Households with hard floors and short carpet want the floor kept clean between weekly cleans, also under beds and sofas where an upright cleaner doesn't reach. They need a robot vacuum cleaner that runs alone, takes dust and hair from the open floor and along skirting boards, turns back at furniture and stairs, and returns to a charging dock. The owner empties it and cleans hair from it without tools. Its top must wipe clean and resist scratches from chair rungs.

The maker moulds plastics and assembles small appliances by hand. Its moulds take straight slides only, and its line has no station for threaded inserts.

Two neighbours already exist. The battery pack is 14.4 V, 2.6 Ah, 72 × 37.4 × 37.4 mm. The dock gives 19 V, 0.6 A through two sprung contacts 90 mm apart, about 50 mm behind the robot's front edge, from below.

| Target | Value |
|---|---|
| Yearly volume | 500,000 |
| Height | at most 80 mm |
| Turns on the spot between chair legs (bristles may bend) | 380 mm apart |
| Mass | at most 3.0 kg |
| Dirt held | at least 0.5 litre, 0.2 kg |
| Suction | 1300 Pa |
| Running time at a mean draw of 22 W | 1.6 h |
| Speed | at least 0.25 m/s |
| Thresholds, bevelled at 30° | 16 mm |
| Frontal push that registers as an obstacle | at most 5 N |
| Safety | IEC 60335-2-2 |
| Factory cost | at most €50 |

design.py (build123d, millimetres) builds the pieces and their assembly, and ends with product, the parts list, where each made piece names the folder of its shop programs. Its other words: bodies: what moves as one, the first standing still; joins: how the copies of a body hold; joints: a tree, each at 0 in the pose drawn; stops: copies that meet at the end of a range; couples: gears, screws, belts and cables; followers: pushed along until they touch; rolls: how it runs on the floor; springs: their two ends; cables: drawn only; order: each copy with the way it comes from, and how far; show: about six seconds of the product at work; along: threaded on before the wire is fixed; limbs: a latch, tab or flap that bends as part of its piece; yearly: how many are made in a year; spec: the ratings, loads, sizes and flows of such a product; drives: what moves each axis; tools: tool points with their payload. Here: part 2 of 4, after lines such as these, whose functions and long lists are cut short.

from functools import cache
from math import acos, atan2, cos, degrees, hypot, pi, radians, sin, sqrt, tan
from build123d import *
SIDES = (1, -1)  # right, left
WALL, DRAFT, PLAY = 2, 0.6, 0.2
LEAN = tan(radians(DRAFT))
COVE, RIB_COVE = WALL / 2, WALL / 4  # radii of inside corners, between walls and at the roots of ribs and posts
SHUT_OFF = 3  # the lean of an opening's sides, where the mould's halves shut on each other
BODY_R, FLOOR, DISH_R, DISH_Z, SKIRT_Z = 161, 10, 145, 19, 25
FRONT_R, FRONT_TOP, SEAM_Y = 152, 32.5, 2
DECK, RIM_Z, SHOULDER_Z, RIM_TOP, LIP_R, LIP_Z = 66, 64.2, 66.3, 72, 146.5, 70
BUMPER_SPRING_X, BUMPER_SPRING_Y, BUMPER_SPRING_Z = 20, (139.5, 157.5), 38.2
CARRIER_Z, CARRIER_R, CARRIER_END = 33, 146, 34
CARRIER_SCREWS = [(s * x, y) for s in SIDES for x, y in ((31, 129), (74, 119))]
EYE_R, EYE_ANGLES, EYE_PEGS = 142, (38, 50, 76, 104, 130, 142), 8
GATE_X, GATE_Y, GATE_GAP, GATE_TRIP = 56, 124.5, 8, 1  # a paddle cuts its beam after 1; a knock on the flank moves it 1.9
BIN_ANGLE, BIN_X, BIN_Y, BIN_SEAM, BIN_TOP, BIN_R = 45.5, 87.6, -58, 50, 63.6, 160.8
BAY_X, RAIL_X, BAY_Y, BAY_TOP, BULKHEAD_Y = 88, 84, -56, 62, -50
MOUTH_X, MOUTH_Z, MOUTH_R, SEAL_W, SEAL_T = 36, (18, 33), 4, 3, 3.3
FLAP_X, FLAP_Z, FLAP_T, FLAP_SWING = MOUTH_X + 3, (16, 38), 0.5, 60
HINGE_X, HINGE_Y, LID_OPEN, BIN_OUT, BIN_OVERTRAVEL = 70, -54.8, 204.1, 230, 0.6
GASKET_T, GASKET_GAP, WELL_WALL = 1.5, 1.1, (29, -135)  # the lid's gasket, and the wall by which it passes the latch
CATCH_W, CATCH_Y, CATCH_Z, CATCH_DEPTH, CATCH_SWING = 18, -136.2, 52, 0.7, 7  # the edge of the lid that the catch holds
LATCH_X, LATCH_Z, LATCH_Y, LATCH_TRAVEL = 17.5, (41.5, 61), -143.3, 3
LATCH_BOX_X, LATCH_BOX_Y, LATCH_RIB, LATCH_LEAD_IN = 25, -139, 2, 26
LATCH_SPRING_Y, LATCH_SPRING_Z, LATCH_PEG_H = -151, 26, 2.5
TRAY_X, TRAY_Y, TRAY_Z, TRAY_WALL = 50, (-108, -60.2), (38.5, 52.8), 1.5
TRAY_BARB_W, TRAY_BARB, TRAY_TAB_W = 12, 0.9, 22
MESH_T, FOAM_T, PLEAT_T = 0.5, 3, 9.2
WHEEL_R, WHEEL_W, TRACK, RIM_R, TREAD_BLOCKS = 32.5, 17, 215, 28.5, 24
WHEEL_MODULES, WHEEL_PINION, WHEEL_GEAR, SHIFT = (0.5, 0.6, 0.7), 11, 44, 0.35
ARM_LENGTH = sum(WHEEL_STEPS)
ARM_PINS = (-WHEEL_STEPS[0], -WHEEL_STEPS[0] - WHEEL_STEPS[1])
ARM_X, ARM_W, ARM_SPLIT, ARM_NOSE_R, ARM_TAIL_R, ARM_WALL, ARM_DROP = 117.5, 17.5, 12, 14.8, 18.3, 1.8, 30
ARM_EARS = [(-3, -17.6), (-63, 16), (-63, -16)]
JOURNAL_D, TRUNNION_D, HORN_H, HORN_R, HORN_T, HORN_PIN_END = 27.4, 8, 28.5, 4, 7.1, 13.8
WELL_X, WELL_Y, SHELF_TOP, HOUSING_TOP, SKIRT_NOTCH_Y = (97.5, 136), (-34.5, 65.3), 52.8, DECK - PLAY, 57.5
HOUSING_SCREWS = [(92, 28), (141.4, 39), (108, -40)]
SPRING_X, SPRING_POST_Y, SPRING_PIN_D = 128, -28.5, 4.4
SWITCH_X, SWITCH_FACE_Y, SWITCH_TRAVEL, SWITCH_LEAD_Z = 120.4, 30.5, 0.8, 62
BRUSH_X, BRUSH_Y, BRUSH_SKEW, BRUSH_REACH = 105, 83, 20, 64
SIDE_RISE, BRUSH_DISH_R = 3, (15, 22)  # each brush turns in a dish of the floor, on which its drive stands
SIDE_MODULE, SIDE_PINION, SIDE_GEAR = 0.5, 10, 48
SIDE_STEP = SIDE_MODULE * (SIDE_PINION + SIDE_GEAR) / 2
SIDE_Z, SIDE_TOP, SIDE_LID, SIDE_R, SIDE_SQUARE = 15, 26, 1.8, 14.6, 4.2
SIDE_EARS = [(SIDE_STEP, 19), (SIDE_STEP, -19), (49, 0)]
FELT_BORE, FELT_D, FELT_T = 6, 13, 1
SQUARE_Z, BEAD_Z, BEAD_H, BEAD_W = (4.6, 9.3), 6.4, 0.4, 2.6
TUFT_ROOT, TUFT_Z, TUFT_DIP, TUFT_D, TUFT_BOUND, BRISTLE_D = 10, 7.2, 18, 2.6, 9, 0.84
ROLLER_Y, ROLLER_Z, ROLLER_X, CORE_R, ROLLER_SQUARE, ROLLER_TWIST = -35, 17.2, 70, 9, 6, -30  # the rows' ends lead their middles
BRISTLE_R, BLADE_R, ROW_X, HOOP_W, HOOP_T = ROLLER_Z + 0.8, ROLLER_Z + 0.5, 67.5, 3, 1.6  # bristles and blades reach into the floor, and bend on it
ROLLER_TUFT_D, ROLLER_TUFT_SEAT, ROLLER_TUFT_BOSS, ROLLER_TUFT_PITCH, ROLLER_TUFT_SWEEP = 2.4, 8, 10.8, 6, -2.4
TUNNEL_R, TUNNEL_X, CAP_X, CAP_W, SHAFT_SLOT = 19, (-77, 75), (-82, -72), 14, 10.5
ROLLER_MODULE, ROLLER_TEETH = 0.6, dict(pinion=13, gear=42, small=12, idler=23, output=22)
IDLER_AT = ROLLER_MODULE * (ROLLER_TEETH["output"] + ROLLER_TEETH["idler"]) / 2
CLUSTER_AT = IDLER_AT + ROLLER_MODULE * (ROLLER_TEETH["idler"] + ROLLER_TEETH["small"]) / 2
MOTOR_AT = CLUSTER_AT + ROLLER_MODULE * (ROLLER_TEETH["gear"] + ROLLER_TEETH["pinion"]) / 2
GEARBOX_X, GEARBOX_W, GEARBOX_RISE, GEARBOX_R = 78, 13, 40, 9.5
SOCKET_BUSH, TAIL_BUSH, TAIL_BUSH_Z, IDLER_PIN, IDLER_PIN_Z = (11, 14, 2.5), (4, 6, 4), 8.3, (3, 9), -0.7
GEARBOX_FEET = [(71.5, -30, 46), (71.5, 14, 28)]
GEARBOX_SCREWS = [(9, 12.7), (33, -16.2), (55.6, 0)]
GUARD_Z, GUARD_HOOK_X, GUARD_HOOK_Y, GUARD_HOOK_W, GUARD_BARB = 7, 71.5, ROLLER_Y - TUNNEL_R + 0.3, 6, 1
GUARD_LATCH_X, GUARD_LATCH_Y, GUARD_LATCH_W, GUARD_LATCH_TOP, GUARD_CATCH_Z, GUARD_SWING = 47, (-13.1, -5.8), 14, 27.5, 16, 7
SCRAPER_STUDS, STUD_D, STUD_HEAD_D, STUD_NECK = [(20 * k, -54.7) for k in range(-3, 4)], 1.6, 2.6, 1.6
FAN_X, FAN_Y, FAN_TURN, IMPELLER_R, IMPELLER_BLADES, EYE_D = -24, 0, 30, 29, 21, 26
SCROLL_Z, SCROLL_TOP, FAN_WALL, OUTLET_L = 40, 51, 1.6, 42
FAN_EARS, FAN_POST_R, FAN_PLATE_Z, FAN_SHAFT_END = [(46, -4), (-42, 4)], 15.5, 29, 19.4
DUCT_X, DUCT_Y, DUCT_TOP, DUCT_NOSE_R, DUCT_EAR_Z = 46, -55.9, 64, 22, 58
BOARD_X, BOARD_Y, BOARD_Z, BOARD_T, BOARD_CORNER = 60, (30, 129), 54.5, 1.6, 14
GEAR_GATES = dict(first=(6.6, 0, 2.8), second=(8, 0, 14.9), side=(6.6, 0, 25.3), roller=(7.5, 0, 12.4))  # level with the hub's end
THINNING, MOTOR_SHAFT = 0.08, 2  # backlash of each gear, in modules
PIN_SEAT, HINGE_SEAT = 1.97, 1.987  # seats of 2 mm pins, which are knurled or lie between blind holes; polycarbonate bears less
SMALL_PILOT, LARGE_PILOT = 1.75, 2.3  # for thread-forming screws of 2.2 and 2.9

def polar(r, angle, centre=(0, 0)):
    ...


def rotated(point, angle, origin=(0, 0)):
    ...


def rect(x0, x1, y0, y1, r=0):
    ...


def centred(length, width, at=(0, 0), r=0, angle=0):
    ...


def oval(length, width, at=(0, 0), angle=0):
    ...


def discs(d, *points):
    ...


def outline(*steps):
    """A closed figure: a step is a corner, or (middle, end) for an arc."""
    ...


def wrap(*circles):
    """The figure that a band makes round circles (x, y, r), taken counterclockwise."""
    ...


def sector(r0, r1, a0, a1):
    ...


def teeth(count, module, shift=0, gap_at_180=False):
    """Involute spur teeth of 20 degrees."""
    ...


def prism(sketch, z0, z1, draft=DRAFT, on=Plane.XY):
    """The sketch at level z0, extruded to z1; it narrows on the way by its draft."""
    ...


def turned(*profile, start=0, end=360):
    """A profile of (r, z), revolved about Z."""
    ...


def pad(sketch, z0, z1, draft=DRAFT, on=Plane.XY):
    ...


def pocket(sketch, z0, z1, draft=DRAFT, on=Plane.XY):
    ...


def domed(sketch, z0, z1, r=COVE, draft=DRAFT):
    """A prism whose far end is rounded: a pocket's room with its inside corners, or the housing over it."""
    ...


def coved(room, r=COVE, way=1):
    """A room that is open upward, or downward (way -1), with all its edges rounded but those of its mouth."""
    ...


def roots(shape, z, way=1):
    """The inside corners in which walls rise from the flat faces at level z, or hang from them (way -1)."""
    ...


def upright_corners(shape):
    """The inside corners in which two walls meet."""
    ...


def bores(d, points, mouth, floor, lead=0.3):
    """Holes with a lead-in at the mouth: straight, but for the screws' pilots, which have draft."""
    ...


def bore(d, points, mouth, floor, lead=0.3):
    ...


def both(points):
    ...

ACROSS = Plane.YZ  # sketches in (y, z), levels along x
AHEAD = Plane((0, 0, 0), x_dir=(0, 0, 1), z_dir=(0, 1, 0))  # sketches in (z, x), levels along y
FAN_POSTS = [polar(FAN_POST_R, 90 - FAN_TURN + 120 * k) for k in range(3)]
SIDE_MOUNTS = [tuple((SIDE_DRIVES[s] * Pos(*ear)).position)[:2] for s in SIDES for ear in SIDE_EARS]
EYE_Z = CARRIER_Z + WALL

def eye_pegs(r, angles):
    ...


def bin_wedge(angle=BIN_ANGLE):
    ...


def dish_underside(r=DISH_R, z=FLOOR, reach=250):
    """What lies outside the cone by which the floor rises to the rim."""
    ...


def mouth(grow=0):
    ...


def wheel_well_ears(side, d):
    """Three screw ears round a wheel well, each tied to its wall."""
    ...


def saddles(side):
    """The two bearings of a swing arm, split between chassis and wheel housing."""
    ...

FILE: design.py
@cache
def make_sensor_carrier():
    gate_pegs = both([(GATE_X + k * EYE_PEGS / 2, GATE_Y) for k in SIDES])
    seat_y = BUMPER_SPRING_Y[0]
    with BuildPart() as carrier:
        pad(sector(CARRIER_R - 8.5, CARRIER_R, CARRIER_END, 180 - CARRIER_END), CARRIER_Z, EYE_Z, 0)
        within = prism(discs(2 * CARRIER_R - 2), 0, DECK, 0)
        add([prism(oval(18, 8, (x, y + 5), 90), CARRIER_Z, EYE_Z) & within for x, y in CARRIER_SCREWS])
        add([prism(centred(GATE_GAP + 9, 16, (s * GATE_X, GATE_Y + 4), 2), CARRIER_Z, EYE_Z) & within for s in SIDES])
        # baffles between the eyes, and the springs' seats
        wall = turned((CARRIER_R - 2.3, EYE_Z), (CARRIER_R - 0.2, EYE_Z), (CARRIER_R - 0.45, BOARD_Z), (CARRIER_R - 2.05, BOARD_Z), end=180)
        for a0, a1 in ((41.4, 46.6), (53.4, 65), (69.5, 72.6)):
            add([wall & prism(outline((0, 0), polar(200, start), polar(200, end)), EYE_Z, DECK) for start, end in ((a0, a1), (180 - a1, 180 - a0))])
        for s in SIDES:
            pad(rect(s * (BUMPER_SPRING_X - 5), s * (BUMPER_SPRING_X + 5), seat_y - 2.2, seat_y + 3.8), EYE_Z, EYE_Z + 8)
            pocket(centred(6.6, 8, (s * BUMPER_SPRING_X, seat_y + 3.95)), EYE_Z + 8, EYE_Z)
        pocket(discs(5, *SIDE_MOUNTS), CARRIER_Z, CARRIER_Z + 0.5)  # over the heads of the side drives' screws
        bore(3.2, CARRIER_SCREWS, CARRIER_Z, EYE_Z)
        bore(2, eye_pegs(EYE_R, (*EYE_ANGLES, 90)) + gate_pegs, EYE_Z, CARRIER_Z)
    return carrier.part


# ---------------------------------------------------------------- dust bin
def bin_drum(inset, z0, z1):
    """The bin's round wall, widest at its seam."""
    return turned((0, z0), (BIN_R - inset - LEAN * abs(z0 - BIN_SEAM), z0), (BIN_R - inset - LEAN * abs(z1 - BIN_SEAM), z1), (0, z1))


def bin_block(inset, z1):
    return (prism(rect(inset - BIN_X, BIN_X - inset, -170, BIN_Y - inset, 4 - inset), BIN_SEAM, z1) & bin_drum(inset, BIN_SEAM, z1)).solid()


def bin_wings(z1):
    """The wall runs on over the chassis' tips to the side panels."""
    skin = turned((BIN_R - 2.4, BIN_SEAM), (BIN_R, BIN_SEAM), (BIN_R - LEAN * abs(z1 - BIN_SEAM), z1), (BIN_R - 2.4 + LEAN * abs(z1 - BIN_SEAM), z1), start=180, end=360)
    return (skin & prism(bin_wedge(BIN_ANGLE - 0.3), BIN_SEAM, z1)).solid()


def bin_room(inset=WALL):
    """What the bin's body holds: narrower where it rests on the rails, chamfered behind."""
    foot = prism(rect(-RAIL_X + 0.5 + inset, RAIL_X - 0.5 - inset, -170, BIN_Y - 0.5 - inset, 4 - inset), FLOOR + 3 + inset, FLOOR + inset)
    room = bin_block(inset, FLOOR + WALL + inset) + (foot & bin_drum(inset + 1, FLOOR + inset, FLOOR + 3 + inset))
    return (room - dish_underside(DISH_R - inset / 4, FLOOR + inset)).solid()


def knuckles(x0, x1, *web):
    """Hinge eyes on the bin's front wall, each with a web that runs round two circles."""
    return [prism(wrap((HINGE_Y, BIN_SEAM, 2.6), *web), s * x0, s * x1, 0, ACROSS) for s in SIDES]


def latch_well(grow=0):
    """The latch stands in a well of its own, outside the sealed room."""
    return rect(-WELL_WALL[0] - grow, WELL_WALL[0] + grow, -175 - grow, WELL_WALL[1] + grow)


def hinge_holes(d):
    return [prism(discs(d, (HINGE_Y, BIN_SEAM)), s * (HINGE_X - 6), s * 130, 0, ACROSS) for s in SIDES]


def latch_room():
    """Two guides stand in it, for the latch's wings."""
    box = prism(rect(WALL - LATCH_BOX_X, LATCH_BOX_X - WALL, -170, LATCH_BOX_Y - WALL), LATCH_Z[1], FLOOR + WALL)
    drum = prism(discs(2 * (BIN_R - WALL + LEAN * (LATCH_Z[1] - BIN_SEAM))), LATCH_Z[1], FLOOR)
    guides = [prism(rect(s * (LATCH_X + 1), s * LATCH_BOX_X, LATCH_Y - 4.7, LATCH_Y - 2), FLOOR + WALL, BIN_TOP) for s in SIDES]
    return coved(((box & drum) - guides - dish_underside(DISH_R - WALL / 4, FLOOR + WALL)).solid(), RIB_COVE)


def latch_window():
    """Under the bin's seam its sides lean, as the mould shuts on them."""
    sill = LATCH_Z[0] - LATCH_TRAVEL
    x = LATCH_X + PLAY + (BIN_SEAM - sill) * tan(radians(SHUT_OFF))
    plan = rect(-x, x, -165, -150)
    return prism(plan, BIN_SEAM, sill, SHUT_OFF) + prism(plan, BIN_SEAM, BIN_TOP, -DRAFT)


@cache
def make_bin():
    with BuildPart() as body:
        add([bin_room(0), bin_wings(DISH_Z + 0.2)])
        fillet(upright_corners(body.part).filter_by_position(Axis.Y, -BIN_R, BIN_Y - 10), RIB_COVE)  # behind the wings
        latch_box = prism(rect(-LATCH_BOX_X - 0.4, LATCH_BOX_X + 0.4, -170, LATCH_BOX_Y + 0.4), FLOOR, LATCH_Z[1])
        well_wall = prism(latch_well(WALL + 0.4), FLOOR, BIN_SEAM + 1) - prism(latch_well(), BIN_SEAM + 1, FLOOR)
        ledges = [prism(rect(s * (RAIL_X - 0.5 - WALL), s * 100, -175, BAY_Y), FLOOR, FLOOR + 2 * WALL) for s in SIDES]
        inside = bin_block(WALL, FLOOR + WALL) - ledges - dish_underside(DISH_R - WALL / 4, FLOOR + WALL)
        add([coved(room) for room in (inside - latch_box - well_wall).solids()], mode=Mode.SUBTRACT)
        add(latch_box & bin_drum(0, BIN_SEAM, LATCH_Z[1]))
        add([latch_room(), latch_window()], mode=Mode.SUBTRACT)
        # the post of the latch's spring; the hinge and the mouth
        pad(discs(7.2, (0, LATCH_SPRING_Y)), FLOOR + WALL, LATCH_SPRING_Z)
        pad(discs(4.4, (0, LATCH_SPRING_Y)), LATCH_SPRING_Z, LATCH_SPRING_Z + 3, 3)
        add([dish_underside(), prism(discs(3.6, (0, LATCH_SPRING_Y)), FLOOR, LATCH_SPRING_Z - WALL)], mode=Mode.SUBTRACT)
        add(knuckles(HINGE_X + 0.2, HINGE_X + 4, (BIN_Y - 1, BIN_SEAM - 3.6, 0.6), (BIN_Y - 1, BIN_SEAM - 9, 0.6)))
        add([*hinge_holes(HINGE_SEAT), prism(mouth(), BIN_Y + 1, BIN_Y - 3, 0, AHEAD)], mode=Mode.SUBTRACT)
    return body.part


def lid_outlet():
    """Three windows, whose mullions keep the rim stiff against the gasket."""
    pitch = 2 * (DUCT_X - 1) / 3
    return [prism(rect(TRAY_Z[1] + 0.2, BIN_TOP - 2.5, (k - 0.5) * pitch + 1, (k + 0.5) * pitch - 1, 2), BIN_Y + 1, BIN_Y - 3, 0, AHEAD) for k in (-1, 0, 1)]


def latch_notch():
    return prism(rect(-LATCH_BOX_X - 0.6, LATCH_BOX_X + 0.6, -175, WELL_WALL[1] + 0.2), BIN_TOP + 1, BIN_SEAM - 1)


def tray_plan(grow):
    return rect(-TRAY_X - grow, TRAY_X + grow, TRAY_Y[0] - grow, TRAY_Y[1] + grow, 3 + grow)


def tray_windows(reach=TRAY_X + 3):
    return [prism(rect(sum(TRAY_Y) / 2 - TRAY_BARB_W / 2 - 0.3, sum(TRAY_Y) / 2 + TRAY_BARB_W / 2 + 0.3, TRAY_Z[0] - 0.05, TRAY_Z[0] + 3.6), s * (TRAY_X - 0.5), s * reach, 0, ACROSS) for s in SIDES]


@cache
def make_bin_lid():
    ceiling = BIN_TOP - WALL
    with BuildPart() as lid:
        add([bin_block(0, BIN_TOP), bin_wings(BIN_TOP)])
        # it is hollow round the filter's plenum and the latch's well, whose cheeks close the notch
        room = bin_block(WALL, ceiling)
        walled = [prism(plan, ceiling + 0.5, BIN_SEAM) for plan in (tray_plan(1.7), latch_well(WALL + 0.1))]
        cheeks = prism(rect(-LATCH_BOX_X - 1.9, LATCH_BOX_X + 1.9, -180, WELL_WALL[1] + 1), ceiling + 0.5, BIN_SEAM)
        slits = (room & prism(latch_well(), BIN_SEAM, ceiling)) - cheeks
        add([coved((room - walled).solid(), COVE, -1), *[coved(slit, RIB_COVE, -1) for slit in slits.solids()],
             domed(tray_plan(-0.25 - LEAN * (BIN_SEAM - TRAY_Z[0])), BIN_SEAM, ceiling)], mode=Mode.SUBTRACT)
        # ribs hold the filter down
        add([prism(rect(x - 0.7, x + 0.7, TRAY_Y[0] - 0.5, TRAY_Y[1] - 12), ceiling + 0.5, TRAY_Z[1]) for x in (-25, 0, 25)])
        fillet([edge for edge in roots(lid.part, ceiling, -1) if abs(edge.center().X) < TRAY_X / 2 + 1 and TRAY_Y[0] + WALL < edge.center().Y < TRAY_Y[1] - WALL], RIB_COVE)
        # two tabs hang beside the tray, whose barbs snap into their windows
        add([prism(centred(1.75, TRAY_TAB_W, (s * (TRAY_X + 0.85), sum(TRAY_Y) / 2)), BIN_SEAM, TRAY_Z[0] - 3) for s in SIDES])
        add(tray_windows(), mode=Mode.SUBTRACT)
        # the rim is set back for the gasket, and the wings stop its squeeze
        rim = rect(-BIN_X - 0.2, BIN_X + 0.2, -175, BIN_Y + 0.2) - rect(-TRAY_X - 3, TRAY_X + 3, TRAY_Y[0] - 3, BIN_Y - 3)
        pocket(rim, BIN_SEAM - 1, BIN_SEAM + GASKET_GAP, 0)
        # hinge eyes, whose heels stop the open lid on the bin's wall
        add(knuckles(HINGE_X - 4, HINGE_X - 0.2, (BIN_Y, ceiling, 1.5), (BIN_Y - 1, BIN_SEAM + 3.6, 0.6)))
        add([latch_notch(), *lid_outlet(), *hinge_holes(2.2)], mode=Mode.SUBTRACT)
        # the ledge under the catch slopes at 45 degrees
        low, root = BIN_SEAM + GASKET_GAP, WELL_WALL[1] + 0.5
        pad(outline((root, low), (root, CATCH_Z + root - CATCH_Y), (CATCH_Y, CATCH_Z), (CATCH_Y - 0.02, low)), -CATCH_W / 2, CATCH_W / 2, 0, ACROSS)
    return lid.part


def gasket_plan(inset):
    return (rect(inset - BIN_X, BIN_X - inset, -170, BIN_Y - inset, 4 - inset) & discs(2 * (BIN_R - inset))) - latch_well(inset)


@cache
def make_lid_gasket():
    with BuildPart() as gasket:
        pad(gasket_plan(0), 0, GASKET_T, 0)
        pocket(gasket_plan(WALL), 0, GASKET_T, 0)
    return gasket.part


@cache
def make_latch():
    low, high = LATCH_Z
    with BuildPart() as latch:
        add(prism(rect(-LATCH_X, LATCH_X, -170, LATCH_Y), low, high) & prism(discs(2 * BIN_R - 0.2), low, high))
        pocket(rect(-LATCH_X + 2.6, LATCH_X - 2.6, -175, LATCH_Y - 2.7, 1.5), high, low + 3.2)
        with Locations((0, LATCH_SPRING_Y - 2, low + 22.4)):  # finger dimple
            Sphere(20, arc_size2=-72, align=None, mode=Mode.SUBTRACT)
        # wings, hook with its lead-in, spring peg
        pad(rect(-LATCH_BOX_X + 2.5, LATCH_BOX_X - 2.5, LATCH_Y - 2, LATCH_Y), low, high)
        back, front, nose = LATCH_Y - 2.7, LATCH_Y + LATCH_RIB, DECK - PLAY
        add([prism(centred(1.8, LATCH_RIB + 2, (x, LATCH_Y + LATCH_RIB / 2 - 1)), low, high) for x in (-21, -4.5, 4.5, 21)])
        foot = nose - (front - back - 0.9) * tan(radians(LATCH_LEAD_IN))
        hook = prism(outline((back, high - 1), (front - 0.25, high - 1), (front - 0.3, foot), (back + 0.6, nose), (back + 0.06, nose)), -7, 7, 0, ACROSS)
        add([hook & prism(plan, high - 1, DECK) for plan in (rect(-6, 6, back - 1, LATCH_Y - 0.25), *[rect(s * 3.85, s * 5.15, back + 1, front + 1) for s in SIDES])])
        pad(discs(4.4, (0, LATCH_SPRING_Y)), low, low - LATCH_PEG_H, 3)
    return latch.part


def catch_width():
    """The catch's leaf narrows to its tip, as the mould shuts on its sides."""
    return prism(centred(CATCH_W, 80, (0, CATCH_Y)), LATCH_Z[1], CATCH_Z - 1, SHUT_OFF)


@cache
def make_latch_cap():
    low, face, tip = LATCH_Z[1], CATCH_Y - 0.4, CATCH_Y + CATCH_DEPTH
    with BuildPart() as cap:
        add(prism(rect(-LATCH_BOX_X + 0.1, LATCH_BOX_X - 0.1, -170, face - 0.1), low, BIN_TOP) & prism(discs(2 * BIN_R - 0.3), low, BIN_TOP))
        # the lid's catch: a leaf that a pull of 25 N lets go
        crest = CATCH_Z + CATCH_DEPTH
        leaf = outline((face - 1.15, low), (face - 1.05, CATCH_Z - 0.4), (face, CATCH_Z - 0.4), (tip, crest), (tip, crest + 0.3), (face - 0.03, crest + 2.5), (face - 0.1, low))
        add(prism(leaf, -CATCH_W, CATCH_W, 0, ACROSS) & catch_width())
        pocket(rect(-6.3, 6.3, LATCH_Y - 3, LATCH_Y + LATCH_RIB + 0.1), BIN_TOP, low, 0)
        pad(discs(3.6, *both([(LATCH_BOX_X - 4, LATCH_Y - 7)])), low, low - 2)
    return cap.part


@cache
def make_filter_tray():
    with BuildPart() as tray:
        pad(tray_plan(0), *TRAY_Z)
        for s in SIDES:
            low, root, tip = TRAY_Z[0], s * (TRAY_X - 0.5), s * (TRAY_X + TRAY_BARB)
            pad(outline((low, root), (low, tip), (low + 0.8, tip), (low + 3.3, root)), (sum(TRAY_Y) - TRAY_BARB_W) / 2, (sum(TRAY_Y) + TRAY_BARB_W) / 2, 0, AHEAD)
        pocket(tray_plan(-TRAY_WALL), TRAY_Z[1], TRAY_Z[0] + TRAY_WALL)
        add([prism(centred(21, 19, (23.4 * (i - 1.5), sum(TRAY_Y) / 2 + 10.6 * k), 1.5), TRAY_Z[0] + 2, TRAY_Z[0] - 1) for i in range(4) for k in SIDES], mode=Mode.SUBTRACT)
    return tray.part


MESH_PLAN, FILTER_PLAN = -TRAY_WALL - 0.2, -TRAY_WALL + 0.1  # foam and pleats are tight in the soft tray, so that no air passes them by


def filter_sheet(grow, thickness):
    with BuildPart() as sheet:
        pad(tray_plan(grow), 0, thickness, 0)
    return sheet.part


@cache
def make_filter_mesh():
    return filter_sheet(MESH_PLAN, MESH_T)


@cache
def make_filter_foam():
    return filter_sheet(FILTER_PLAN, FOAM_T)


@cache
def make_pleated_filter():
    with BuildPart() as pack:
        pad(tray_plan(FILTER_PLAN), 0, PLEAT_T, 0)
        for k in range(-11, 12):  # the pleats
            top, way = (PLEAT_T, -1) if k % 2 else (0, 1)
            pocket(outline((top, 4 * k - 3.4), (top + way * (PLEAT_T - 0.6), 4 * k), (top, 4 * k + 3.4)), TRAY_Y[0] + 4, TRAY_Y[1] - 4, 0, AHEAD)
    return pack.part


@cache
def make_mouth_seal():
    with BuildPart() as seal:
        pad(mouth(SEAL_W), 0, SEAL_T, 0)
        pocket(mouth(), 0, SEAL_T, 0)
    return seal.part


FLAP_SEAT = Plane(Pos(0, BIN_Y - WALL, BIN_SEAM) * Rot(-DRAFT, 0, 0) * Pos(0, -FLAP_T, -BIN_SEAM) * AHEAD.location)


@cache
def make_bin_flap():
    """It hangs inside the mouth and keeps the dirt in; 50 Pa of the fan's suction open it."""
    with BuildPart() as flap:
        pad(rect(*FLAP_Z, -FLAP_X, FLAP_X, 2), 0, FLAP_T, 0, FLAP_SEAT)
    return flap.part


# ---------------------------------------------------------------- gears
def cluster(wheel, small, wheel_z, small_z, gate, hub_d=5):
    """A moulded gear with the next stage's pinion, loose on a 2 mm pin; wheel and small are (teeth, module, shift)."""
    rim = wheel[1] * (wheel[0] / 2 - 1.25 + wheel[2]) - 1.6
    core = small[1] * (small[0] / 2 + 1.4) + 0.4
    hub_z = (sum(wheel_z) / 2, gate[2])
    with BuildPart() as gear:
        pad(teeth(*wheel), *wheel_z, 0)
        for face, way in zip(wheel_z, (1, -1)):  # a web of 2 between hub and rim
            depth = way * (wheel_z[1] - wheel_z[0] - 2) / 2
            add(turned((core, face), (rim, face), (rim - 0.3, face + depth), (core + 0.3, face + depth)), mode=Mode.SUBTRACT)
        pad(teeth(*small, gap_at_180=True), *small_z, 0)
        pad(discs(hub_d), *hub_z, 0)
        pad(discs(1.8, gate[:2]), *hub_z, 3)  # the gate's pip stands on the web, clear of the boss that the hub runs on
        ends = (*wheel_z, *small_z, *hub_z)
        bore(2.15, [(0, 0)], min(ends), max(ends))
    return gear.part


def shaft_section(d, flat=False):
    x, y = d / 2 - 0.3, sqrt(0.3 * (d - 0.3))
    return outline((x, y), ((-d / 2, 0), (x, -y))) if flat else discs(d)


def pinion(count, module, shift, length, flat=False):
    """In brass, pressed on the knurled end of a motor's shaft; in nylon, which spares an encoder the force, on its flat."""
    with BuildPart() as gear:
        pad(teeth(count, module, shift, gap_at_180=True), 0, length, 0)
        pocket(shaft_section(MOTOR_SHAFT - 0.06 * flat, flat), 0, length, 0)
    return gear.part


PINIONS = {"wheel": (WHEEL_PINION, WHEEL_MODULES[0], SHIFT, 5.5), "side": (SIDE_PINION, SIDE_MODULE, SHIFT, 4.5), "roller": (ROLLER_TEETH["pinion"], ROLLER_MODULE, SHIFT, 5)}


@cache
def make_wheel_pinion():
    return pinion(*PINIONS["wheel"], flat=True)


@cache
def make_side_pinion():
    return pinion(*PINIONS["side"])


@cache
def make_roller_pinion():
    return pinion(*PINIONS["roller"])


# ---------------------------------------------------------------- wheel modules: x forward from the pivot, z outboard
@cache
def make_first_gear():
    return cluster((WHEEL_GEAR, WHEEL_MODULES[0], -SHIFT), (WHEEL_PINION, WHEEL_MODULES[1], SHIFT), (3.6, 7.6), (7.6, 14.9), GEAR_GATES["first"])


@cache
def make_second_gear():
    return cluster((WHEEL_GEAR, WHEEL_MODULES[1], -SHIFT), (WHEEL_PINION, WHEEL_MODULES[2], SHIFT), (9.6, 14.3), (2.8, 9.6), GEAR_GATES["second"])


def double_d(d, flats):
    x = sqrt(d * d - flats * flats) / 2
    return outline((x, -flats / 2), ((d / 2, 0), (x, flats / 2)), (-x, flats / 2), ((-d / 2, 0), (-x, -flats / 2)))


@cache
def make_axle_gear():
    with BuildPart() as gear:
        pad(teeth(WHEEL_GEAR, WHEEL_MODULES[2], -SHIFT), 3.2, 9, 0)
        for face, depth in ((3.2, 1.7), (9, -1.7)):
            add(turned((5.2, face), (12.5, face), (12.2, face + depth), (5.5, face + depth)), mode=Mode.SUBTRACT)
        add(turned((0, -4), (3.96, -4), (3.96, 2.2), (5, 2.2), (5, 3.2), (2, 3.2), (2, 16.6), (1.6, 17), (0, 17)))
        pad(double_d(7.8, 6), -4, -13)
        bore(LARGE_PILOT, [(0, 0)], -13, 7)
    return gear.part


def arm_plan(inset=0):
    return wrap((0, 0, ARM_NOSE_R - inset), (-ARM_LENGTH, 0, ARM_TAIL_R - inset))


def arm_ears():
    """Each ear reaches back into the case's wall."""
    centres = [(-3, 0), (-ARM_LENGTH, 0), (-ARM_LENGTH, 0)]
    ways = [degrees(atan2(c[1] - e[1], c[0] - e[0])) for e, c in zip(ARM_EARS, centres)]
    return [oval(7.4, 4.8, polar(1.3, way, ear), way) for ear, way in zip(ARM_EARS, ways)]


MOTOR_SCREWS = [(0, 8.5), (0, -8.5)]


@cache
def make_right_arm():
    axle, pins, shoulder = (-ARM_LENGTH, 0), [(x, 0) for x in ARM_PINS], WELL_X[0] + 0.3 - ARM_X
    with BuildPart() as arm:
        pad(arm_plan(), ARM_SPLIT, 0)
        add([prism(ear, ARM_SPLIT, 3) for ear in arm_ears()])
        # motor sleeve, whose end is the inner journal; horn and pin for the spring; the bush's boss
        add([turned((12.35, 0), (ARM_NOSE_R - 0.15, 0), (ARM_NOSE_R - 0.4, shoulder), (JOURNAL_D / 2, shoulder), (JOURNAL_D / 2 - 0.05, shoulder - 3), (12.6, shoulder - 3)),
             prism(oval(HORN_H, 2 * HORN_R, (0, HORN_H / 2 + HORN_R), 90), HORN_T, 0),
             prism(centred(2 * HORN_R, 2, (0, ARM_NOSE_R - 0.4)), HORN_T, ARM_SPLIT),
             prism(discs(SPRING_PIN_D, (0, HORN_H)), HORN_T, HORN_PIN_END),
             prism(discs(15, axle), 0, -3)])
        pocket(oval(15, 2 * HORN_R - 3.6, (0, HORN_H - 5.3), 90), 0, HORN_T - 2.2)  # a channel, whose web lies by the spring's line
        fillet([edge for edge in roots(arm.part, 0, -1) if edge.radius < ARM_NOSE_R - 1], ARM_WALL / 2)  # inside the sleeve, and round the boss
        bore(SMALL_PILOT, [(0, HORN_H)], HORN_PIN_END, HORN_T)
        add(domed(arm_plan(ARM_WALL), ARM_SPLIT, WALL, ARM_WALL / 2), mode=Mode.SUBTRACT)
        pad(discs(5, *pins), WALL, 2.6)
        bore(PIN_SEAT, pins, 2.6, 0.8)
        add(turned((0, WALL), (5.7, WALL), (5.6, -0.6), (5.475, -0.9), (5.475, -3), (0, -3)).moved(Pos(*axle)), mode=Mode.SUBTRACT)  # the bush's seat
        add([*bores(6.5, [(0, 0)], 0, WALL), *bores(3.2, MOTOR_SCREWS, WALL, 0), *bores(SMALL_PILOT, ARM_EARS, ARM_SPLIT, 4.5)], mode=Mode.SUBTRACT)
    return arm.part


@cache
def make_right_arm_cover():
    axle, pins, inside = (-ARM_LENGTH, 0), [(x, 0) for x in ARM_PINS], ARM_W - WALL
    with BuildPart() as cover:
        pad(arm_plan(), ARM_SPLIT, ARM_W)
        chamfer(cover.edges().group_by(Axis.Z)[-1], 0.8)
        add([prism(ear, ARM_SPLIT, ARM_SPLIT + WALL) for ear in arm_ears()])
        pocket(arm_plan(ARM_WALL), ARM_SPLIT, inside)
        pad(discs(5, *pins), inside, 15.1)
        pad(discs(8, axle), inside, 9.3)
        pad(discs(7.2), inside, 9)  # keeps the pinion on its flat
        collar = WELL_X[1] - 0.3 - ARM_X
        add(turned((0, ARM_W), (5.5, ARM_W), (5.5, collar), (TRUNNION_D / 2, collar), (TRUNNION_D / 2, collar + 2.6), (TRUNNION_D / 2 - 0.4, collar + 3), (0, collar + 3)))
        pocket(discs(4.2), 9, collar + 1.4)
        add([*bores(PIN_SEAT + 0.01, pins, 15.1, ARM_W - 0.6), *bores(4.2, [axle], 9.3, ARM_W), *bores(2.4, ARM_EARS, ARM_SPLIT, ARM_SPLIT + WALL)], mode=Mode.SUBTRACT)
    return cover.part


def mirrored(part, about):
    with BuildPart() as other:
        add(mirror(part, about, mode=Mode.PRIVATE))
    return other.part


@cache
def make_left_arm():
    return mirrored(make_right_arm(), Plane.XZ)


@cache
def make_left_arm_cover():
    return mirrored(make_right_arm_cover(), Plane.XZ)


WHEEL_MID = TRACK / 2 - ARM_X
WHEEL_Z = (WHEEL_MID - WHEEL_W / 2, WHEEL_MID + WHEEL_W / 2)


@cache
def make_wheel():
    (inner, outer), web = WHEEL_Z, (-15, -13)
    with BuildPart() as wheel:
        add(turned((0, web[0]), (RIM_R - 2, web[0]), (RIM_R - 1.9, inner), (RIM_R - 0.1, inner), (RIM_R, WHEEL_MID), (RIM_R - 0.1, outer), (RIM_R - 1.8, outer),
                   (RIM_R - 2, web[1]), (6, web[1]), (5.8, -4.2), (0, -4.2)))
        fillet(roots(wheel.part, web[0], -1) + roots(wheel.part, web[1]), COVE)
        add([prism(rect(5, RIM_R - 1.3, -0.7, 0.7).moved(Rot(0, 0, 30 + 60 * k)), web[1], -6) for k in range(6)])
        fillet(roots(wheel.part, web[1]).filter_by(GeomType.LINE), RIB_COVE)
        pocket(double_d(7.85, 6.05), -4, web[1])
        bore(3.2, [(0, 0)], *web)
    return wheel.part


@cache
def make_tyre():
    (inner, outer), step = WHEEL_Z, 360 / TREAD_BLOCKS
    with BuildPart() as tyre:
        add(turned((RIM_R - 0.1, inner), (WHEEL_R - 0.8, inner), (WHEEL_R, inner + 1), (WHEEL_R, outer - 1), (WHEEL_R - 0.8, outer), (RIM_R - 0.1, outer), (RIM_R, WHEEL_MID)))
        for face, phase in ((inner, 0.25), (outer, 0.75)):  # two staggered rows
            add([prism(centred(4, 2.8, polar(WHEEL_R + 0.5, step * (k + phase)), 0, step * (k + phase)), face, WHEEL_MID) for k in range(TREAD_BLOCKS)], mode=Mode.SUBTRACT)
    return tyre.part


HORN_AT_DROP = polar(HORN_H, 90 + ARM_DROP, (ARM_LENGTH, WHEEL_R))
STOP_BAR_Y = ARM_LENGTH - (SHELF_TOP - WHEEL_R) * tan(radians(ARM_DROP)) - HORN_R / cos(radians(ARM_DROP))
SWITCH_AT = (SWITCH_X, SWITCH_FACE_Y - 3.25)


def housing_plan(grow=0):
    """Its outer front corner follows the chassis' front wall."""
    with BuildSketch() as plan:
        add(rect(WELL_X[0] - grow, WELL_X[1] + grow, WELL_Y[0] - grow, WELL_Y[1] + grow) & discs(2 * (FRONT_R - 1.9 + grow)))
        fillet(plan.vertices(), 1.5 * COVE + grow)
    return plan.sketch


def housing_room():
    return prism(housing_plan(), WHEEL_R, SHELF_TOP)


def housing_shelves():
    x0, x1 = WELL_X[0] - 1, WELL_X[1] + 1
    return [outline((x0, 28.5), (ARM_X, 28.5), (ARM_X, -5), (x1, -5), (x1, STOP_BAR_Y), (x0, STOP_BAR_Y)), rect(ARM_X, x1, WELL_Y[0] - 1, SPRING_POST_Y + 7)]

@cache
def make_right_wheel_housing():
    """Its wall runs all round and up to the deck, which is the well's roof: what the tread brings up falls back to the floor."""
    (x0, x1), y0, shelf, post = WELL_X, WELL_Y[0], WHEEL_R + ARM_TAIL_R, (SPRING_X, SPRING_POST_Y)
    with BuildPart() as housing:
        pad(housing_plan(2.2), WHEEL_R, HOUSING_TOP)
        # the front shelf stops the arm above, and its edge stops the horn at full drop; the rear one carries the spring's post
        shelves = [prism(plan, WHEEL_R - 1, DECK, 0) for plan in housing_shelves()]
        add([housing_room() - shelves, prism(housing_plan(-0.1), HOUSING_TOP, SHELF_TOP) - shelves], mode=Mode.SUBTRACT)
        add([domed(housing_plan(), WHEEL_R, shelf, RIB_COVE), domed(housing_plan(-0.1), HOUSING_TOP, SHELF_TOP)], mode=Mode.SUBTRACT)
        add([prism(ear, WHEEL_R, WHEEL_R + WALL) & prism(rect(0, 200, -60, 80), 0, DECK, 0) - prism(rect(x0 - 1, x1 + 1, y0 - 1, 80), 0, DECK, 0) for ear in wheel_well_ears(1, 7)])
        pad(discs(6.2, post), SHELF_TOP, WHEEL_R + HORN_H - 3.5)
        pad(discs(SPRING_PIN_D, post), WHEEL_R + HORN_H - 3.5, DECK - 0.4)
        pocket(discs(2.2, post), shelf, WHEEL_R + HORN_H - 4)
        # notches for the switch's lead and for the top shell's skirt
        pocket(centred(6, 3, (x0 - 1, SWITCH_FACE_Y - 1)), HOUSING_TOP, SWITCH_LEAD_Z - 1.6)
        pocket(sector(FRONT_R - 3.3, BODY_R, 10, 40) + rect(x1 - 1, x1 + 3, SKIRT_NOTCH_Y, WELL_Y[1]), DECK, BAY_TOP - PLAY, 0)
        add([*saddles(1), *bores(3.2, HOUSING_SCREWS, WHEEL_R + WALL, WHEEL_R), *bores(1.6, [(SWITCH_X, SWITCH_AT[1] + 1.7 * k) for k in SIDES], SHELF_TOP, shelf)], mode=Mode.SUBTRACT)
    return housing.part


@cache
def make_left_wheel_housing():
    return mirrored(make_right_wheel_housing(), Plane.YZ)


def coil(outer, wire, length):
    with BuildPart() as spring:
        add(turned((outer / 2 - wire, 0), (outer / 2, 0), (outer / 2, length), (outer / 2 - wire, length)))
    return spring.part


SPRINGS = {
    # its hooks go round both pins, 8.8 beyond the length drawn: with 1.8 N of initial tension it pulls 10.6 N, or 6.1 N at the tyre, on which 10 N rest
    "wheel": dict(wire=0.7, outer=6.5, active_coils=47, free_length=44, fitted_length=ARM_LENGTH - SPRING_POST_Y - SPRING_PIN_D, ends="hooks"),
    "bumper": dict(wire=0.4, outer=6, active_coils=6, free_length=23, fitted_length=BUMPER_SPRING_Y[1] - BUMPER_SPRING_Y[0], ends="closed"),
    "latch": dict(wire=0.5, outer=6, active_coils=7, free_length=20, fitted_length=LATCH_Z[0] - LATCH_SPRING_Z, ends="closed"),
}


def spring_of(name):
    return coil(*(SPRINGS[name][size] for size in ("outer", "wire", "fitted_length")))


@cache
def make_wheel_spring():
    return spring_of("wheel")


@cache
def make_bumper_spring():
    return spring_of("bumper")


@cache
def make_latch_spring():
    return spring_of("latch")


# ---------------------------------------------------------------- side brushes: x from the spindle to the motor
def side_plan(inset=0):
    return wrap((0, 0, SIDE_R - inset), (SIDE_STEP, 0, SIDE_R - inset), (2 * SIDE_STEP, 0, 6 - inset), (SIDE_STEP, 0, SIDE_R - inset))


def side_ears():
    return [oval(2 * SIDE_EARS[0][1] + 7, 7, (SIDE_STEP, 0), 90), oval(27, 7, (SIDE_EARS[2][0] - 10, 0))]


SIDE_MOTOR_SCREWS = [(2 * SIDE_STEP, 12.5), (2 * SIDE_STEP, -12.5)]


@cache
def make_side_case():
    pin = [(SIDE_STEP, 0)]
    with BuildPart() as case:
        pad(side_plan(), SIDE_TOP, SIDE_Z)
        add([prism(ear, SIDE_TOP, SIDE_TOP - WALL) for ear in side_ears()])
        add(domed(side_plan(1.6), SIDE_TOP, SIDE_Z + 1.6, 0.8), mode=Mode.SUBTRACT)
        pad(discs(12.4), SIDE_Z, FLOOR + 3)
        pad(discs(5, *pin), SIDE_Z + 1.8, SIDE_Z - 0.8)
        add([*bores(8.95, [(0, 0)], SIDE_Z + 1.6, FLOOR + 3), *bores(PIN_SEAT, pin, SIDE_Z + 1.8, SIDE_Z + 0.2), *bores(3.2, SIDE_EARS, SIDE_TOP, SIDE_TOP - WALL)], mode=Mode.SUBTRACT)
    return case.part


@cache
def make_side_lid():
    top, boss = SIDE_TOP + SIDE_LID, GEAR_GATES["side"][2] + PLAY
    with BuildPart() as lid:
        add([prism(plan, SIDE_TOP, top, 0) for plan in (side_plan(), discs(32, (2 * SIDE_STEP, 0)), *side_ears())])
        pad(discs(5, (SIDE_STEP, 0)), SIDE_TOP, boss)
        add([*bores(3.2, [(0, 0), *SIDE_EARS], SIDE_TOP, top), *bores(PIN_SEAT + 0.01, [(SIDE_STEP, 0)], boss, top - 0.55),
             *bores(6.3, [(2 * SIDE_STEP, 0)], top, SIDE_TOP), *bores(2.7, SIDE_MOTOR_SCREWS, SIDE_TOP, top)], mode=Mode.SUBTRACT)
    return lid.part


@cache
def make_side_gear():
    return cluster((SIDE_GEAR, SIDE_MODULE, -SHIFT), (SIDE_PINION, SIDE_MODULE, SHIFT), (21.8, 24.8), (17, 21.8), GEAR_GATES["side"])


@cache
def make_spindle():
    with BuildPart() as spindle:
        pad(teeth(SIDE_GEAR, SIDE_MODULE, -SHIFT), 17.2, 21.2, 0)
        for face, depth in ((17.2, 1), (21.2, -1)):
            add(turned((4.2, face), (9.5, face), (9.2, face + depth), (4.5, face + depth)), mode=Mode.SUBTRACT)
        add(turned((0, SQUARE_Z[1]), (2.92, SQUARE_Z[1]), (2.96, FLOOR + 3), (2.96, 18), (1.9, 18), (1.85, 25.8), (1.5, 25.8), (1.5, 27.3), (1.2, 27.6), (0, 27.6)))
        pad(centred(SIDE_SQUARE, SIDE_SQUARE, r=0.4), *SQUARE_Z[::-1])
        chamfer(spindle.edges().group_by(Axis.Z)[0], 0.3)
        add(beads())
        pocket(discs(2), SQUARE_Z[0], 19.5)
    return spindle.part


def beads(grow=0):
    """On two flats of the square: the brush clicks over their long ramps, and pulls off over their short ones."""
    root, crest = SIDE_SQUARE / 2 - 0.2, SIDE_SQUARE / 2 + BEAD_H + grow
    return [prism(outline((BEAD_Z - 1.5 - grow, s * root), (BEAD_Z - 0.2 - grow, s * crest), (BEAD_Z + grow, s * crest), (BEAD_Z + 0.6 + grow, s * root)),
                  -BEAD_W / 2 - 2 * grow, BEAD_W / 2 + 2 * grow, 0, AHEAD) for s in SIDES]


TUFTS = [Rot(0, 0, 120 * k) * Pos(TUFT_ROOT, 0, TUFT_Z) * Rot(0, 90 + TUFT_DIP, 0) for k in range(3)]


@cache
def make_tuft(bent=True):
    """A bundle of bristles that fans out from its root, along z. Straight, it would end 7 below the floor; it is drawn as it lies bent on it."""
    dip, length = radians(TUFT_DIP), BRUSH_REACH - TUFT_ROOT + 1
    with BuildPart() as tuft:
        pad(discs(TUFT_D), 0, TUFT_BOUND, 0)
        for k in range(-3, 4):
            root = Pos(0.35 * (-1) ** k, 0.25 * k, TUFT_BOUND - 1)
            if bent:
                start = (TUFTS[0] * root).position
                r = (start.Z + SIDE_RISE - BRISTLE_D / 2) / (1 - cos(dip))
                run, fall = r * sin(dip), r * (1 - cos(dip))
                path = Wire([Edge.make_tangent_arc((0, 0, 0), (cos(dip), 0, -sin(dip)), (run, 0, -fall)), Edge.make_line((run, 0, -fall), (BRUSH_REACH - start.X, 0, -fall))])
                path = path.moved(TUFTS[0].inverse() * Location(start, 2.2 * k))
            else:
                path = Wire([Edge.make_line((0, 0, 0), (0, 0, length - TUFT_BOUND + 1))]).moved(root * Rot(-2.2 * k, 0, 0))
            add(Solid.sweep(Face(Wire.make_circle(BRISTLE_D / 2, Plane(path @ 0, z_dir=path % 0))), path))
    return tuft.part


@cache
def make_brush_hub():
    top, end = SQUARE_Z[1] - 0.1, TUFT_Z - 7 * tan(radians(TUFT_DIP))
    with BuildPart() as hub:
        add(turned((0, 2.8), (4, 2.8), ((7.5, 3.2), (10, 4.2)), (9.9, top), (8.2, top), (8, 5.4), (4.2, 4.8), (4, top), (0, top)))
        slope = prism(outline((4.2, 8), (end - 2.1, 17.5), (end + 2.1, 17.5), (top, 11), (top, 8)), -5, 5, 0, AHEAD)
        arm = slope & prism(outline((8.6, -3.6), (17, -2.4), (17, 2.4), (8.6, 3.6)), 2, top + 1)
        add([arm.moved(Rot(0, 0, 120 * k)) for k in range(3)])
        # a sliding square with its lead-in, and the hollows of the spindle's beads
        pocket(centred(SIDE_SQUARE + 0.1, SIDE_SQUARE + 0.1, r=0.4), SQUARE_Z[1], SQUARE_Z[0] - PLAY)
        pocket(centred(SIDE_SQUARE + 1.3, SIDE_SQUARE + 1.3), top, top - 1.3, 30)
        add([*beads(0.05), *[prism(discs(TUFT_D), 0, TUFT_BOUND, 0).moved(place) for place in TUFTS]], mode=Mode.SUBTRACT)
    return hub.part


@cache
def make_felt_washer():
    with BuildPart() as washer:
        pad(discs(FELT_D), 0, FELT_T, 0)
        pocket(discs(FELT_BORE), 0, FELT_T, 0)
    return washer.part


# ---------------------------------------------------------------- roller and its drive: z to the right
def gearbox_plan(inset=0):
    middle = (*polar(CLUSTER_AT, GEARBOX_RISE), 15.5 - inset)
    return wrap((0, 0, GEARBOX_R - inset), middle, (*polar(MOTOR_AT, GEARBOX_RISE), 14 - inset), middle)


GEARBOX_BOSSES = [rotated(point, GEARBOX_RISE) for point in GEARBOX_SCREWS]
ROLLER_MOTOR_SCREWS = [rotated((MOTOR_AT, 8 * k), GEARBOX_RISE) for k in SIDES]
IDLER, CLUSTER, ROLLER_MOTOR = (polar(r, GEARBOX_RISE) for r in (IDLER_AT, CLUSTER_AT, MOTOR_AT))


def foot_holes(reach=3):
    return [prism(discs(3.2, (x - GEARBOX_X, y - ROLLER_Y)), z - ROLLER_Z - 0.5, z - ROLLER_Z + reach, 0, AHEAD) for x, y, z in GEARBOX_FEET]


@cache
def make_roller_case():
    with BuildPart() as case:
        pad(gearbox_plan(), 0, GEARBOX_W)
        pad(discs(5, *GEARBOX_BOSSES), 0, GEARBOX_W)
        for x, y, z in GEARBOX_FEET:  # feet on webs
            u, v = y - ROLLER_Y, z - ROLLER_Z
            pad(outline((u - 4.5, v + WALL), (u - 4.5, v), (CLUSTER[0], CLUSTER[1] - 5), (ROLLER_MOTOR[0], ROLLER_MOTOR[1] + WALL)) if u < CLUSTER[0] else
                outline((CLUSTER[0], v), (u + 4.5, v), (u + 4.5, v + WALL), (ROLLER_MOTOR[0] + 10, ROLLER_MOTOR[1])), 0, WALL, 0)
            spare = LEAN * (GEARBOX_X - x)
            pad(rect(u - 4.5, u + 4.5, v - spare, v + WALL + spare), 0, x - GEARBOX_X - 4)
        add(domed(gearbox_plan(1.8), GEARBOX_W, WALL, 0.9), mode=Mode.SUBTRACT)
        add([prism(discs(7, IDLER), WALL, 2.6), prism(discs(7, IDLER), 0, IDLER_PIN_Z), prism(discs(5, CLUSTER), WALL, 2.6), prism(discs(2 * GEARBOX_R - 2), WALL, SOCKET_BUSH[2])])
        add([*foot_holes(), *bores(SOCKET_BUSH[1] - 0.04, [(0, 0)], SOCKET_BUSH[2], 0), *bores(IDLER_PIN[0] - 0.03, [IDLER], 2.6, IDLER_PIN_Z), *bores(PIN_SEAT + 0.01, [CLUSTER], 2.6, 0.7), *bores(10.1, [ROLLER_MOTOR], 0, WALL),
             *bores(2.7, ROLLER_MOTOR_SCREWS, WALL, 0), *bores(SMALL_PILOT, GEARBOX_BOSSES, GEARBOX_W, 1.5)], mode=Mode.SUBTRACT)
    return case.part


@cache
def make_roller_case_cover():
    top, boss = GEARBOX_W + WALL, GEAR_GATES["roller"][2] + PLAY
    with BuildPart() as cover:
        add([prism(plan, GEARBOX_W, top, 0) for plan in (gearbox_plan(0.1), discs(4.8, *GEARBOX_BOSSES))])
        pad(discs(TAIL_BUSH[1] + 3.6), GEARBOX_W, TAIL_BUSH_Z)
        pad(rect(4, IDLER_AT - 3.3, -1, 1).moved(Rot(0, 0, GEARBOX_RISE)), GEARBOX_W, TAIL_BUSH_Z)  # keeps the idler on its pin
        pad(discs(6, CLUSTER), top, top + 0.8, 20)
        pad(discs(5, CLUSTER), GEARBOX_W, boss)
        add([*bores(TAIL_BUSH[1] - 0.03, [(0, 0)], TAIL_BUSH_Z, TAIL_BUSH_Z + TAIL_BUSH[2]), prism(discs(TAIL_BUSH[0] + 0.6), TAIL_BUSH_Z, GEARBOX_W + 0.7, 0),
             *bores(PIN_SEAT + 0.01, [CLUSTER], boss, top - 0.2), *bores(2.4, GEARBOX_BOSSES, GEARBOX_W, top)], mode=Mode.SUBTRACT)
    return cover.part


@cache
def make_roller_gear():
    return cluster((ROLLER_TEETH["gear"], ROLLER_MODULE, -SHIFT), (ROLLER_TEETH["small"], ROLLER_MODULE, SHIFT), (8.5, 12.2), (2.8, 8.5), GEAR_GATES["roller"])


@cache
def make_roller_idler():
    with BuildPart() as gear:
        pad(teeth(ROLLER_TEETH["idler"], ROLLER_MODULE, -SHIFT), 2.8, 8, 0)
        bore(IDLER_PIN[0] + 0.15, [(0, 0)], 2.8, 8)
    return gear.part


@cache
def make_socket_gear():
    with BuildPart() as gear:
        pad(teeth(ROLLER_TEETH["output"], ROLLER_MODULE, SHIFT), 2.8, 8, 0)
        journal, tail = (bush[0] / 2 - 0.05 for bush in (SOCKET_BUSH, TAIL_BUSH))
        add(turned((0, 0), (journal - 0.3, 0), (journal, 0.3), (journal, 2.6), (6, 2.6), (6, 2.8), (tail, 2.8), (tail, GEARBOX_W - 0.4), (tail - 0.4, GEARBOX_W), (0, GEARBOX_W)))
        pocket(centred(ROLLER_SQUARE + 0.3, ROLLER_SQUARE + 0.3), 0, 6)
    return gear.part


def core_room():
    """The bore of the roller's core, open at the idle end."""
    return turned((0, -ROLLER_X - 1), (7.2, -ROLLER_X - 1), (7.2, -ROLLER_X + 6), (5.9, ROLLER_X - 1), (1.2, ROLLER_X - 1), (1.1, GEARBOX_X + 3), (0, GEARBOX_X + 3))


def tuft_row(first):
    """(z, x) of a chevron of tufts that stand along +y."""
    places = [s * (first + ROLLER_TUFT_PITCH * k) for s in SIDES for k in range(10)]
    return [(z, ROLLER_TUFT_SWEEP * (1 - 2 * abs(z) / ROW_X)) for z in places]


TUFT_ROWS = {0: tuft_row(4.5), 180: tuft_row(4.5 + ROLLER_TUFT_PITCH / 2)}  # each sweeps the gaps of the other
ROLLER_TUFTS = [Rot(0, 0, a) * Pos(x, ROLLER_TUFT_SEAT, z) * Rot(-90, 0, 0) for a, row in TUFT_ROWS.items() for z, x in row]


@cache
def make_roller_core():
    with BuildPart() as core:
        add(turned((0, -ROLLER_X), (12, -ROLLER_X), (12, 1.6 - ROLLER_X), (CORE_R, 2 - ROLLER_X), (CORE_R, ROLLER_X - 2), (12, ROLLER_X - 1.6), (12, ROLLER_X),
                   (CORE_R, ROLLER_X + 0.5), (3, ROLLER_X + 1), (3, GEARBOX_X - 1), (0, GEARBOX_X - 1)))
        pad(centred(ROLLER_SQUARE, ROLLER_SQUARE, r=0.5), GEARBOX_X - 1, GEARBOX_X + 5, 0)
        chamfer(core.edges().group_by(Axis.Z)[-1], 0.4)
        r, depth = ROLLER_TUFT_D / 2 - 0.02, ROLLER_TUFT_BOSS - ROLLER_TUFT_SEAT
        boss, hole = prism(discs(ROLLER_TUFT_D + 2.2), -1, depth), turned((0, 0), (r - 0.3, 0), (r, 0.3), (r, depth - 0.2), (r + 0.2, depth), (0, depth))
        add([boss.moved(place) for place in ROLLER_TUFTS])
        add([core_room(), *[hole.moved(place) for place in ROLLER_TUFTS]], mode=Mode.SUBTRACT)
    return core.part


@cache
def make_roller_plug():
    end = -ROLLER_X
    with BuildPart() as plug:
        add(turned((0, end - 1), (8.5, end - 1), (8.4, end), (7.245, end), (7.21, end + 3), (6.8, end + 3.6), (5.4, end + 3.6), (5.3, end + 0.8), (3.2, end + 0.8), (3.1, end + 7), (0, end + 7)))
        bore(2.95, [(0, 0)], end - 1, end + 5.5)
    return plug.part


def chevron(section):
    """A row along the roller that sweeps toward its middle."""
    half = Solid.extrude_linear_with_rotation(section.face().moved(Rot(0, 0, -ROLLER_TWIST / 2)), (0, 0, 0), (0, 0, ROW_X), ROLLER_TWIST)
    return [half, half.mirror(Plane.XY)]


@cache
def make_roller_blade():
    """Two blades, moulded over the core in one with three hoops, which hold their ends and middles down."""
    with BuildPart() as blades:
        section = outline(polar(CORE_R - 1, -16), polar(CORE_R + 1.2, -14), (CORE_R + 1.3, -0.9), (BLADE_R, -0.5), (BLADE_R, 0.5), (CORE_R + 1.3, 0.9), polar(CORE_R + 1.2, 14), polar(CORE_R - 1, 16))
        add([half.moved(Rot(0, 0, a)) for half in chevron(section) for a in (0, 180)])
        add([prism(discs(2 * (CORE_R + HOOP_T)), z - HOOP_W / 2, z + HOOP_W / 2, 0) for z in (HOOP_W / 2 - ROW_X, 0, ROW_X - HOOP_W / 2)])
        pocket(discs(2 * CORE_R), -ROLLER_X, ROLLER_X, 0)
    return blades.part


@cache
def make_roller_tuft():
    """Bristles folded round a wire staple, which bites into the wall of their hole."""
    r, bound, length = ROLLER_TUFT_D / 2, ROLLER_TUFT_BOSS - ROLLER_TUFT_SEAT, BRISTLE_R - ROLLER_TUFT_SEAT
    with BuildPart() as tuft:
        add(turned((0, 0), (r - 0.4, 0), (r, 0.4), (r, bound), (0, bound)))
        bristle = prism(discs(0.7), -0.5, length - bound, 0)
        add([bristle.moved(Pos(0, 0, bound)), *[bristle.moved(Rot(0, 0, 60 * k) * Pos(r - 0.4, 0, bound) * Rot(0, 5, 0)) for k in range(6)]])
    return tuft.part


@cache
def make_bearing_cap():
    with BuildPart() as cap:
        pad(centred(CAP_W, CAP_W, r=2), CAP_X[1], CAP_X[0])
        bore(6.95, [(0, 0)], CAP_X[1], CAP_X[1] - 3)
        pocket(discs(5.6), CAP_X[1] - 3, CAP_X[0] + WALL)
    return cap.part


def guard_window():
    return rect(-ROLLER_X - 1.5, ROLLER_X + 2, ROLLER_Y - 17.2, ROLLER_Y + 17.2, 2)


def at_guard_hooks(section):
    """A figure in (y, z), as wide as each hook; the mould shuts on its leaning sides."""
    flanks = [(x, prism(centred(GUARD_HOOK_W + 0.4, 10, (x, GUARD_HOOK_Y)), GUARD_Z - 1, MOUTH_Z[0] + 4, SHUT_OFF)) for x in (GUARD_HOOK_X, -GUARD_HOOK_X)]
    return [(prism(section, x - 5, x + 5, 0, ACROSS) & width).solid() for x, width in flanks]


def hook_reliefs():
    """Under each hook's barb the plate is open, for the mould."""
    y, z = GUARD_HOOK_Y, MOUTH_Z[0] + 0.1
    return at_guard_hooks(outline((y + 0.15, GUARD_Z - 1), (y, z), (y - GUARD_BARB, z), (y - GUARD_BARB - 0.7, GUARD_Z - 1)))


def stud_recesses():
    return prism(discs(STUD_HEAD_D + 0.2, *SCRAPER_STUDS), FLOOR, GUARD_Z + STUD_NECK, 0)


def guard_latch(s, filled=False):
    """A spring loop whose free leg has a square barb, and ends below it in a tab that a finger pushes back. filled: with the room under the loop and the barb."""
    (root, face), top, catch = GUARD_LATCH_Y, GUARD_LATCH_TOP, GUARD_CATCH_Z + 0.1
    middle, barb, tab = (root + face) / 2, face + GUARD_BARB, GUARD_Z + 0.3
    outside = [(root, FLOOR - 1), (root + 0.4, top - 3), ((middle, top), (face - 0.4, top - 3)), (face - 0.1, catch + 3), (barb - 0.02, catch + 0.5), (barb, catch)]
    inside = [(face, catch), (face - 0.15, tab), (face - 1.35, tab), (face - 1.7, top - 3), ((middle + 0.1, top - 1.3), (root + 1.9, top - 3)), (root + 1.7, FLOOR - 1)]
    x = s * GUARD_LATCH_X
    section = outline(*outside, *([(barb + 0.4, FLOOR - 1)] if filled else inside))
    return (prism(section, x - GUARD_LATCH_W, x + GUARD_LATCH_W, 0, ACROSS) & prism(centred(GUARD_LATCH_W + 0.4, 20, (x, middle)), GUARD_Z, top + 1, SHUT_OFF)).solid()


@cache
def make_roller_guard():
    with BuildPart() as guard:
        # the plate runs on before and behind the gear case, and lies lower than it
        pad(rect(CAP_X[0] - 9, GEARBOX_X + GEARBOX_W + 3, BAY_Y - 1.8, -3, 3), FLOOR, GUARD_Z, 20)
        pocket(guard_window(), FLOOR, GUARD_Z)
        pocket(rect(GEARBOX_X - 0.5, GEARBOX_X + 20, ROLLER_Y - 7.2, ROLLER_Y + 9, 0.4), GUARD_Z, FLOOR)
        add([prism(centred(GUARD_LATCH_W + 2, 12, (s * GUARD_LATCH_X, GUARD_LATCH_Y[0] + 7.7)), GUARD_Z, FLOOR) for s in SIDES], mode=Mode.SUBTRACT)
        # two lugs locate the guard, and the left one, which ends under the cap's gate, keeps the roller in its socket; a rib holds the bearing cap up
        pad(centred(3.4, CAP_W + 0.2, (CAP_X[0] - 1.8, ROLLER_Y)), FLOOR, ROLLER_Z - 1.5)
        pad(centred(2.4, SHAFT_SLOT - 0.3, (TUNNEL_X[1] + 0.6, ROLLER_Y)), FLOOR, FLOOR + 3, SHUT_OFF)
        pad(rect(CAP_X[0] + 1, CAP_X[1] - 1, ROLLER_Y - 4, ROLLER_Y + 4), FLOOR, ROLLER_Z - CAP_W / 2)
        # two finger latches in front; with these let go the guard tilts down, and its square hooks slip out of the rear wall
        add([guard_latch(s) for s in SIDES])
        y, z = GUARD_HOOK_Y, MOUTH_Z[0] + 0.1
        hook = outline((y, FLOOR - 1), (y, z), (y - GUARD_BARB, z), (y - GUARD_BARB, z + 0.4), (y + 0.3, z + 3), (y + 1.2, z + 3), (y + 1.4, FLOOR - 1))
        add(at_guard_hooks(hook))
        add([*hook_reliefs(), *bores(STUD_D + 0.1, SCRAPER_STUDS, GUARD_Z, FLOOR, 0.2), stud_recesses()], mode=Mode.SUBTRACT)
    return guard.part


SCRAPER = [(-56.6, GUARD_Z), (-56.6, GUARD_Z - 1.2), (-53, GUARD_Z - 1.2), (-49.7, 0.5), (-48.8, 0.9), (-52.3, GUARD_Z)]


@cache
def make_scraper():
    """A rubber lip, buttoned to the guard by the heads of its studs."""
    neck = GUARD_Z + STUD_NECK
    with BuildPart() as scraper:
        pad(outline(*SCRAPER), -ROW_X, ROW_X, 0, ACROSS)
        stud = turned((0, GUARD_Z), (STUD_D / 2, GUARD_Z), (STUD_D / 2, neck), (STUD_HEAD_D / 2, neck), (STUD_HEAD_D / 2, neck + 0.3), (0.6, FLOOR - 0.1), (0, FLOOR - 0.1))
        add([stud.moved(Pos(*point)) for point in SCRAPER_STUDS])
    return scraper.part


# ---------------------------------------------------------------- fan: its outlet along -x
def volute(inset=0):
    """Three arcs that widen counterclockwise from the tongue to the straight outlet."""
    r, step, mouth_y, end = IMPELLER_R + 4.6 - inset, 2, 22 + inset, -OUTLET_L - 2 * inset
    tongue = -sqrt(r * r - mouth_y ** 2)
    with BuildSketch() as plan:
        add(outline((tongue, mouth_y), (polar(r, 200), (0, -r)), (polar(r + step, -45, (0, step)), (r + step, step)),
                    (polar(r + 2.5 * step, 45, (-1.5 * step, step)), (-1.5 * step, r + 3.5 * step)), (end, r + 3.5 * step), (end, mouth_y)))
        fillet(plan.vertices().sort_by_distance((tongue, mouth_y))[0], 1 + inset)
    return plan.sketch


@cache
def make_scroll():
    floor = SCROLL_Z + FAN_WALL
    with BuildPart() as scroll:
        pad(volute(), SCROLL_Z, SCROLL_TOP)
        add([prism(oval(20, 10, (x - 5 * (1 if x > 0 else -1), y)), SCROLL_Z, floor, 0) for x, y in FAN_EARS])
        add(domed(volute(FAN_WALL), SCROLL_TOP, floor, FAN_WALL / 2), mode=Mode.SUBTRACT)
        pad(discs(4.8, *FAN_POSTS), SCROLL_Z, FAN_PLATE_Z)
        fillet(roots(scroll.part, SCROLL_Z, -1), RIB_COVE)
        add([*bores(SMALL_PILOT, FAN_POSTS, FAN_PLATE_Z, SCROLL_Z), *bores(6, [(0, 0), *FAN_EARS], SCROLL_Z, floor)], mode=Mode.SUBTRACT)
    return scroll.part


def duct_plan(inset=0):
    x, end = DUCT_X - inset, DUCT_Y - 2 * inset
    nose = polar(DUCT_NOSE_R - inset, 45, (FAN_X, FAN_Y))
    return outline((-x, end), (x, end), (x, nose[0] + nose[1] - x - 12), nose, (polar(DUCT_NOSE_R - inset, 110, (FAN_X, FAN_Y)), (-x, FAN_Y)))
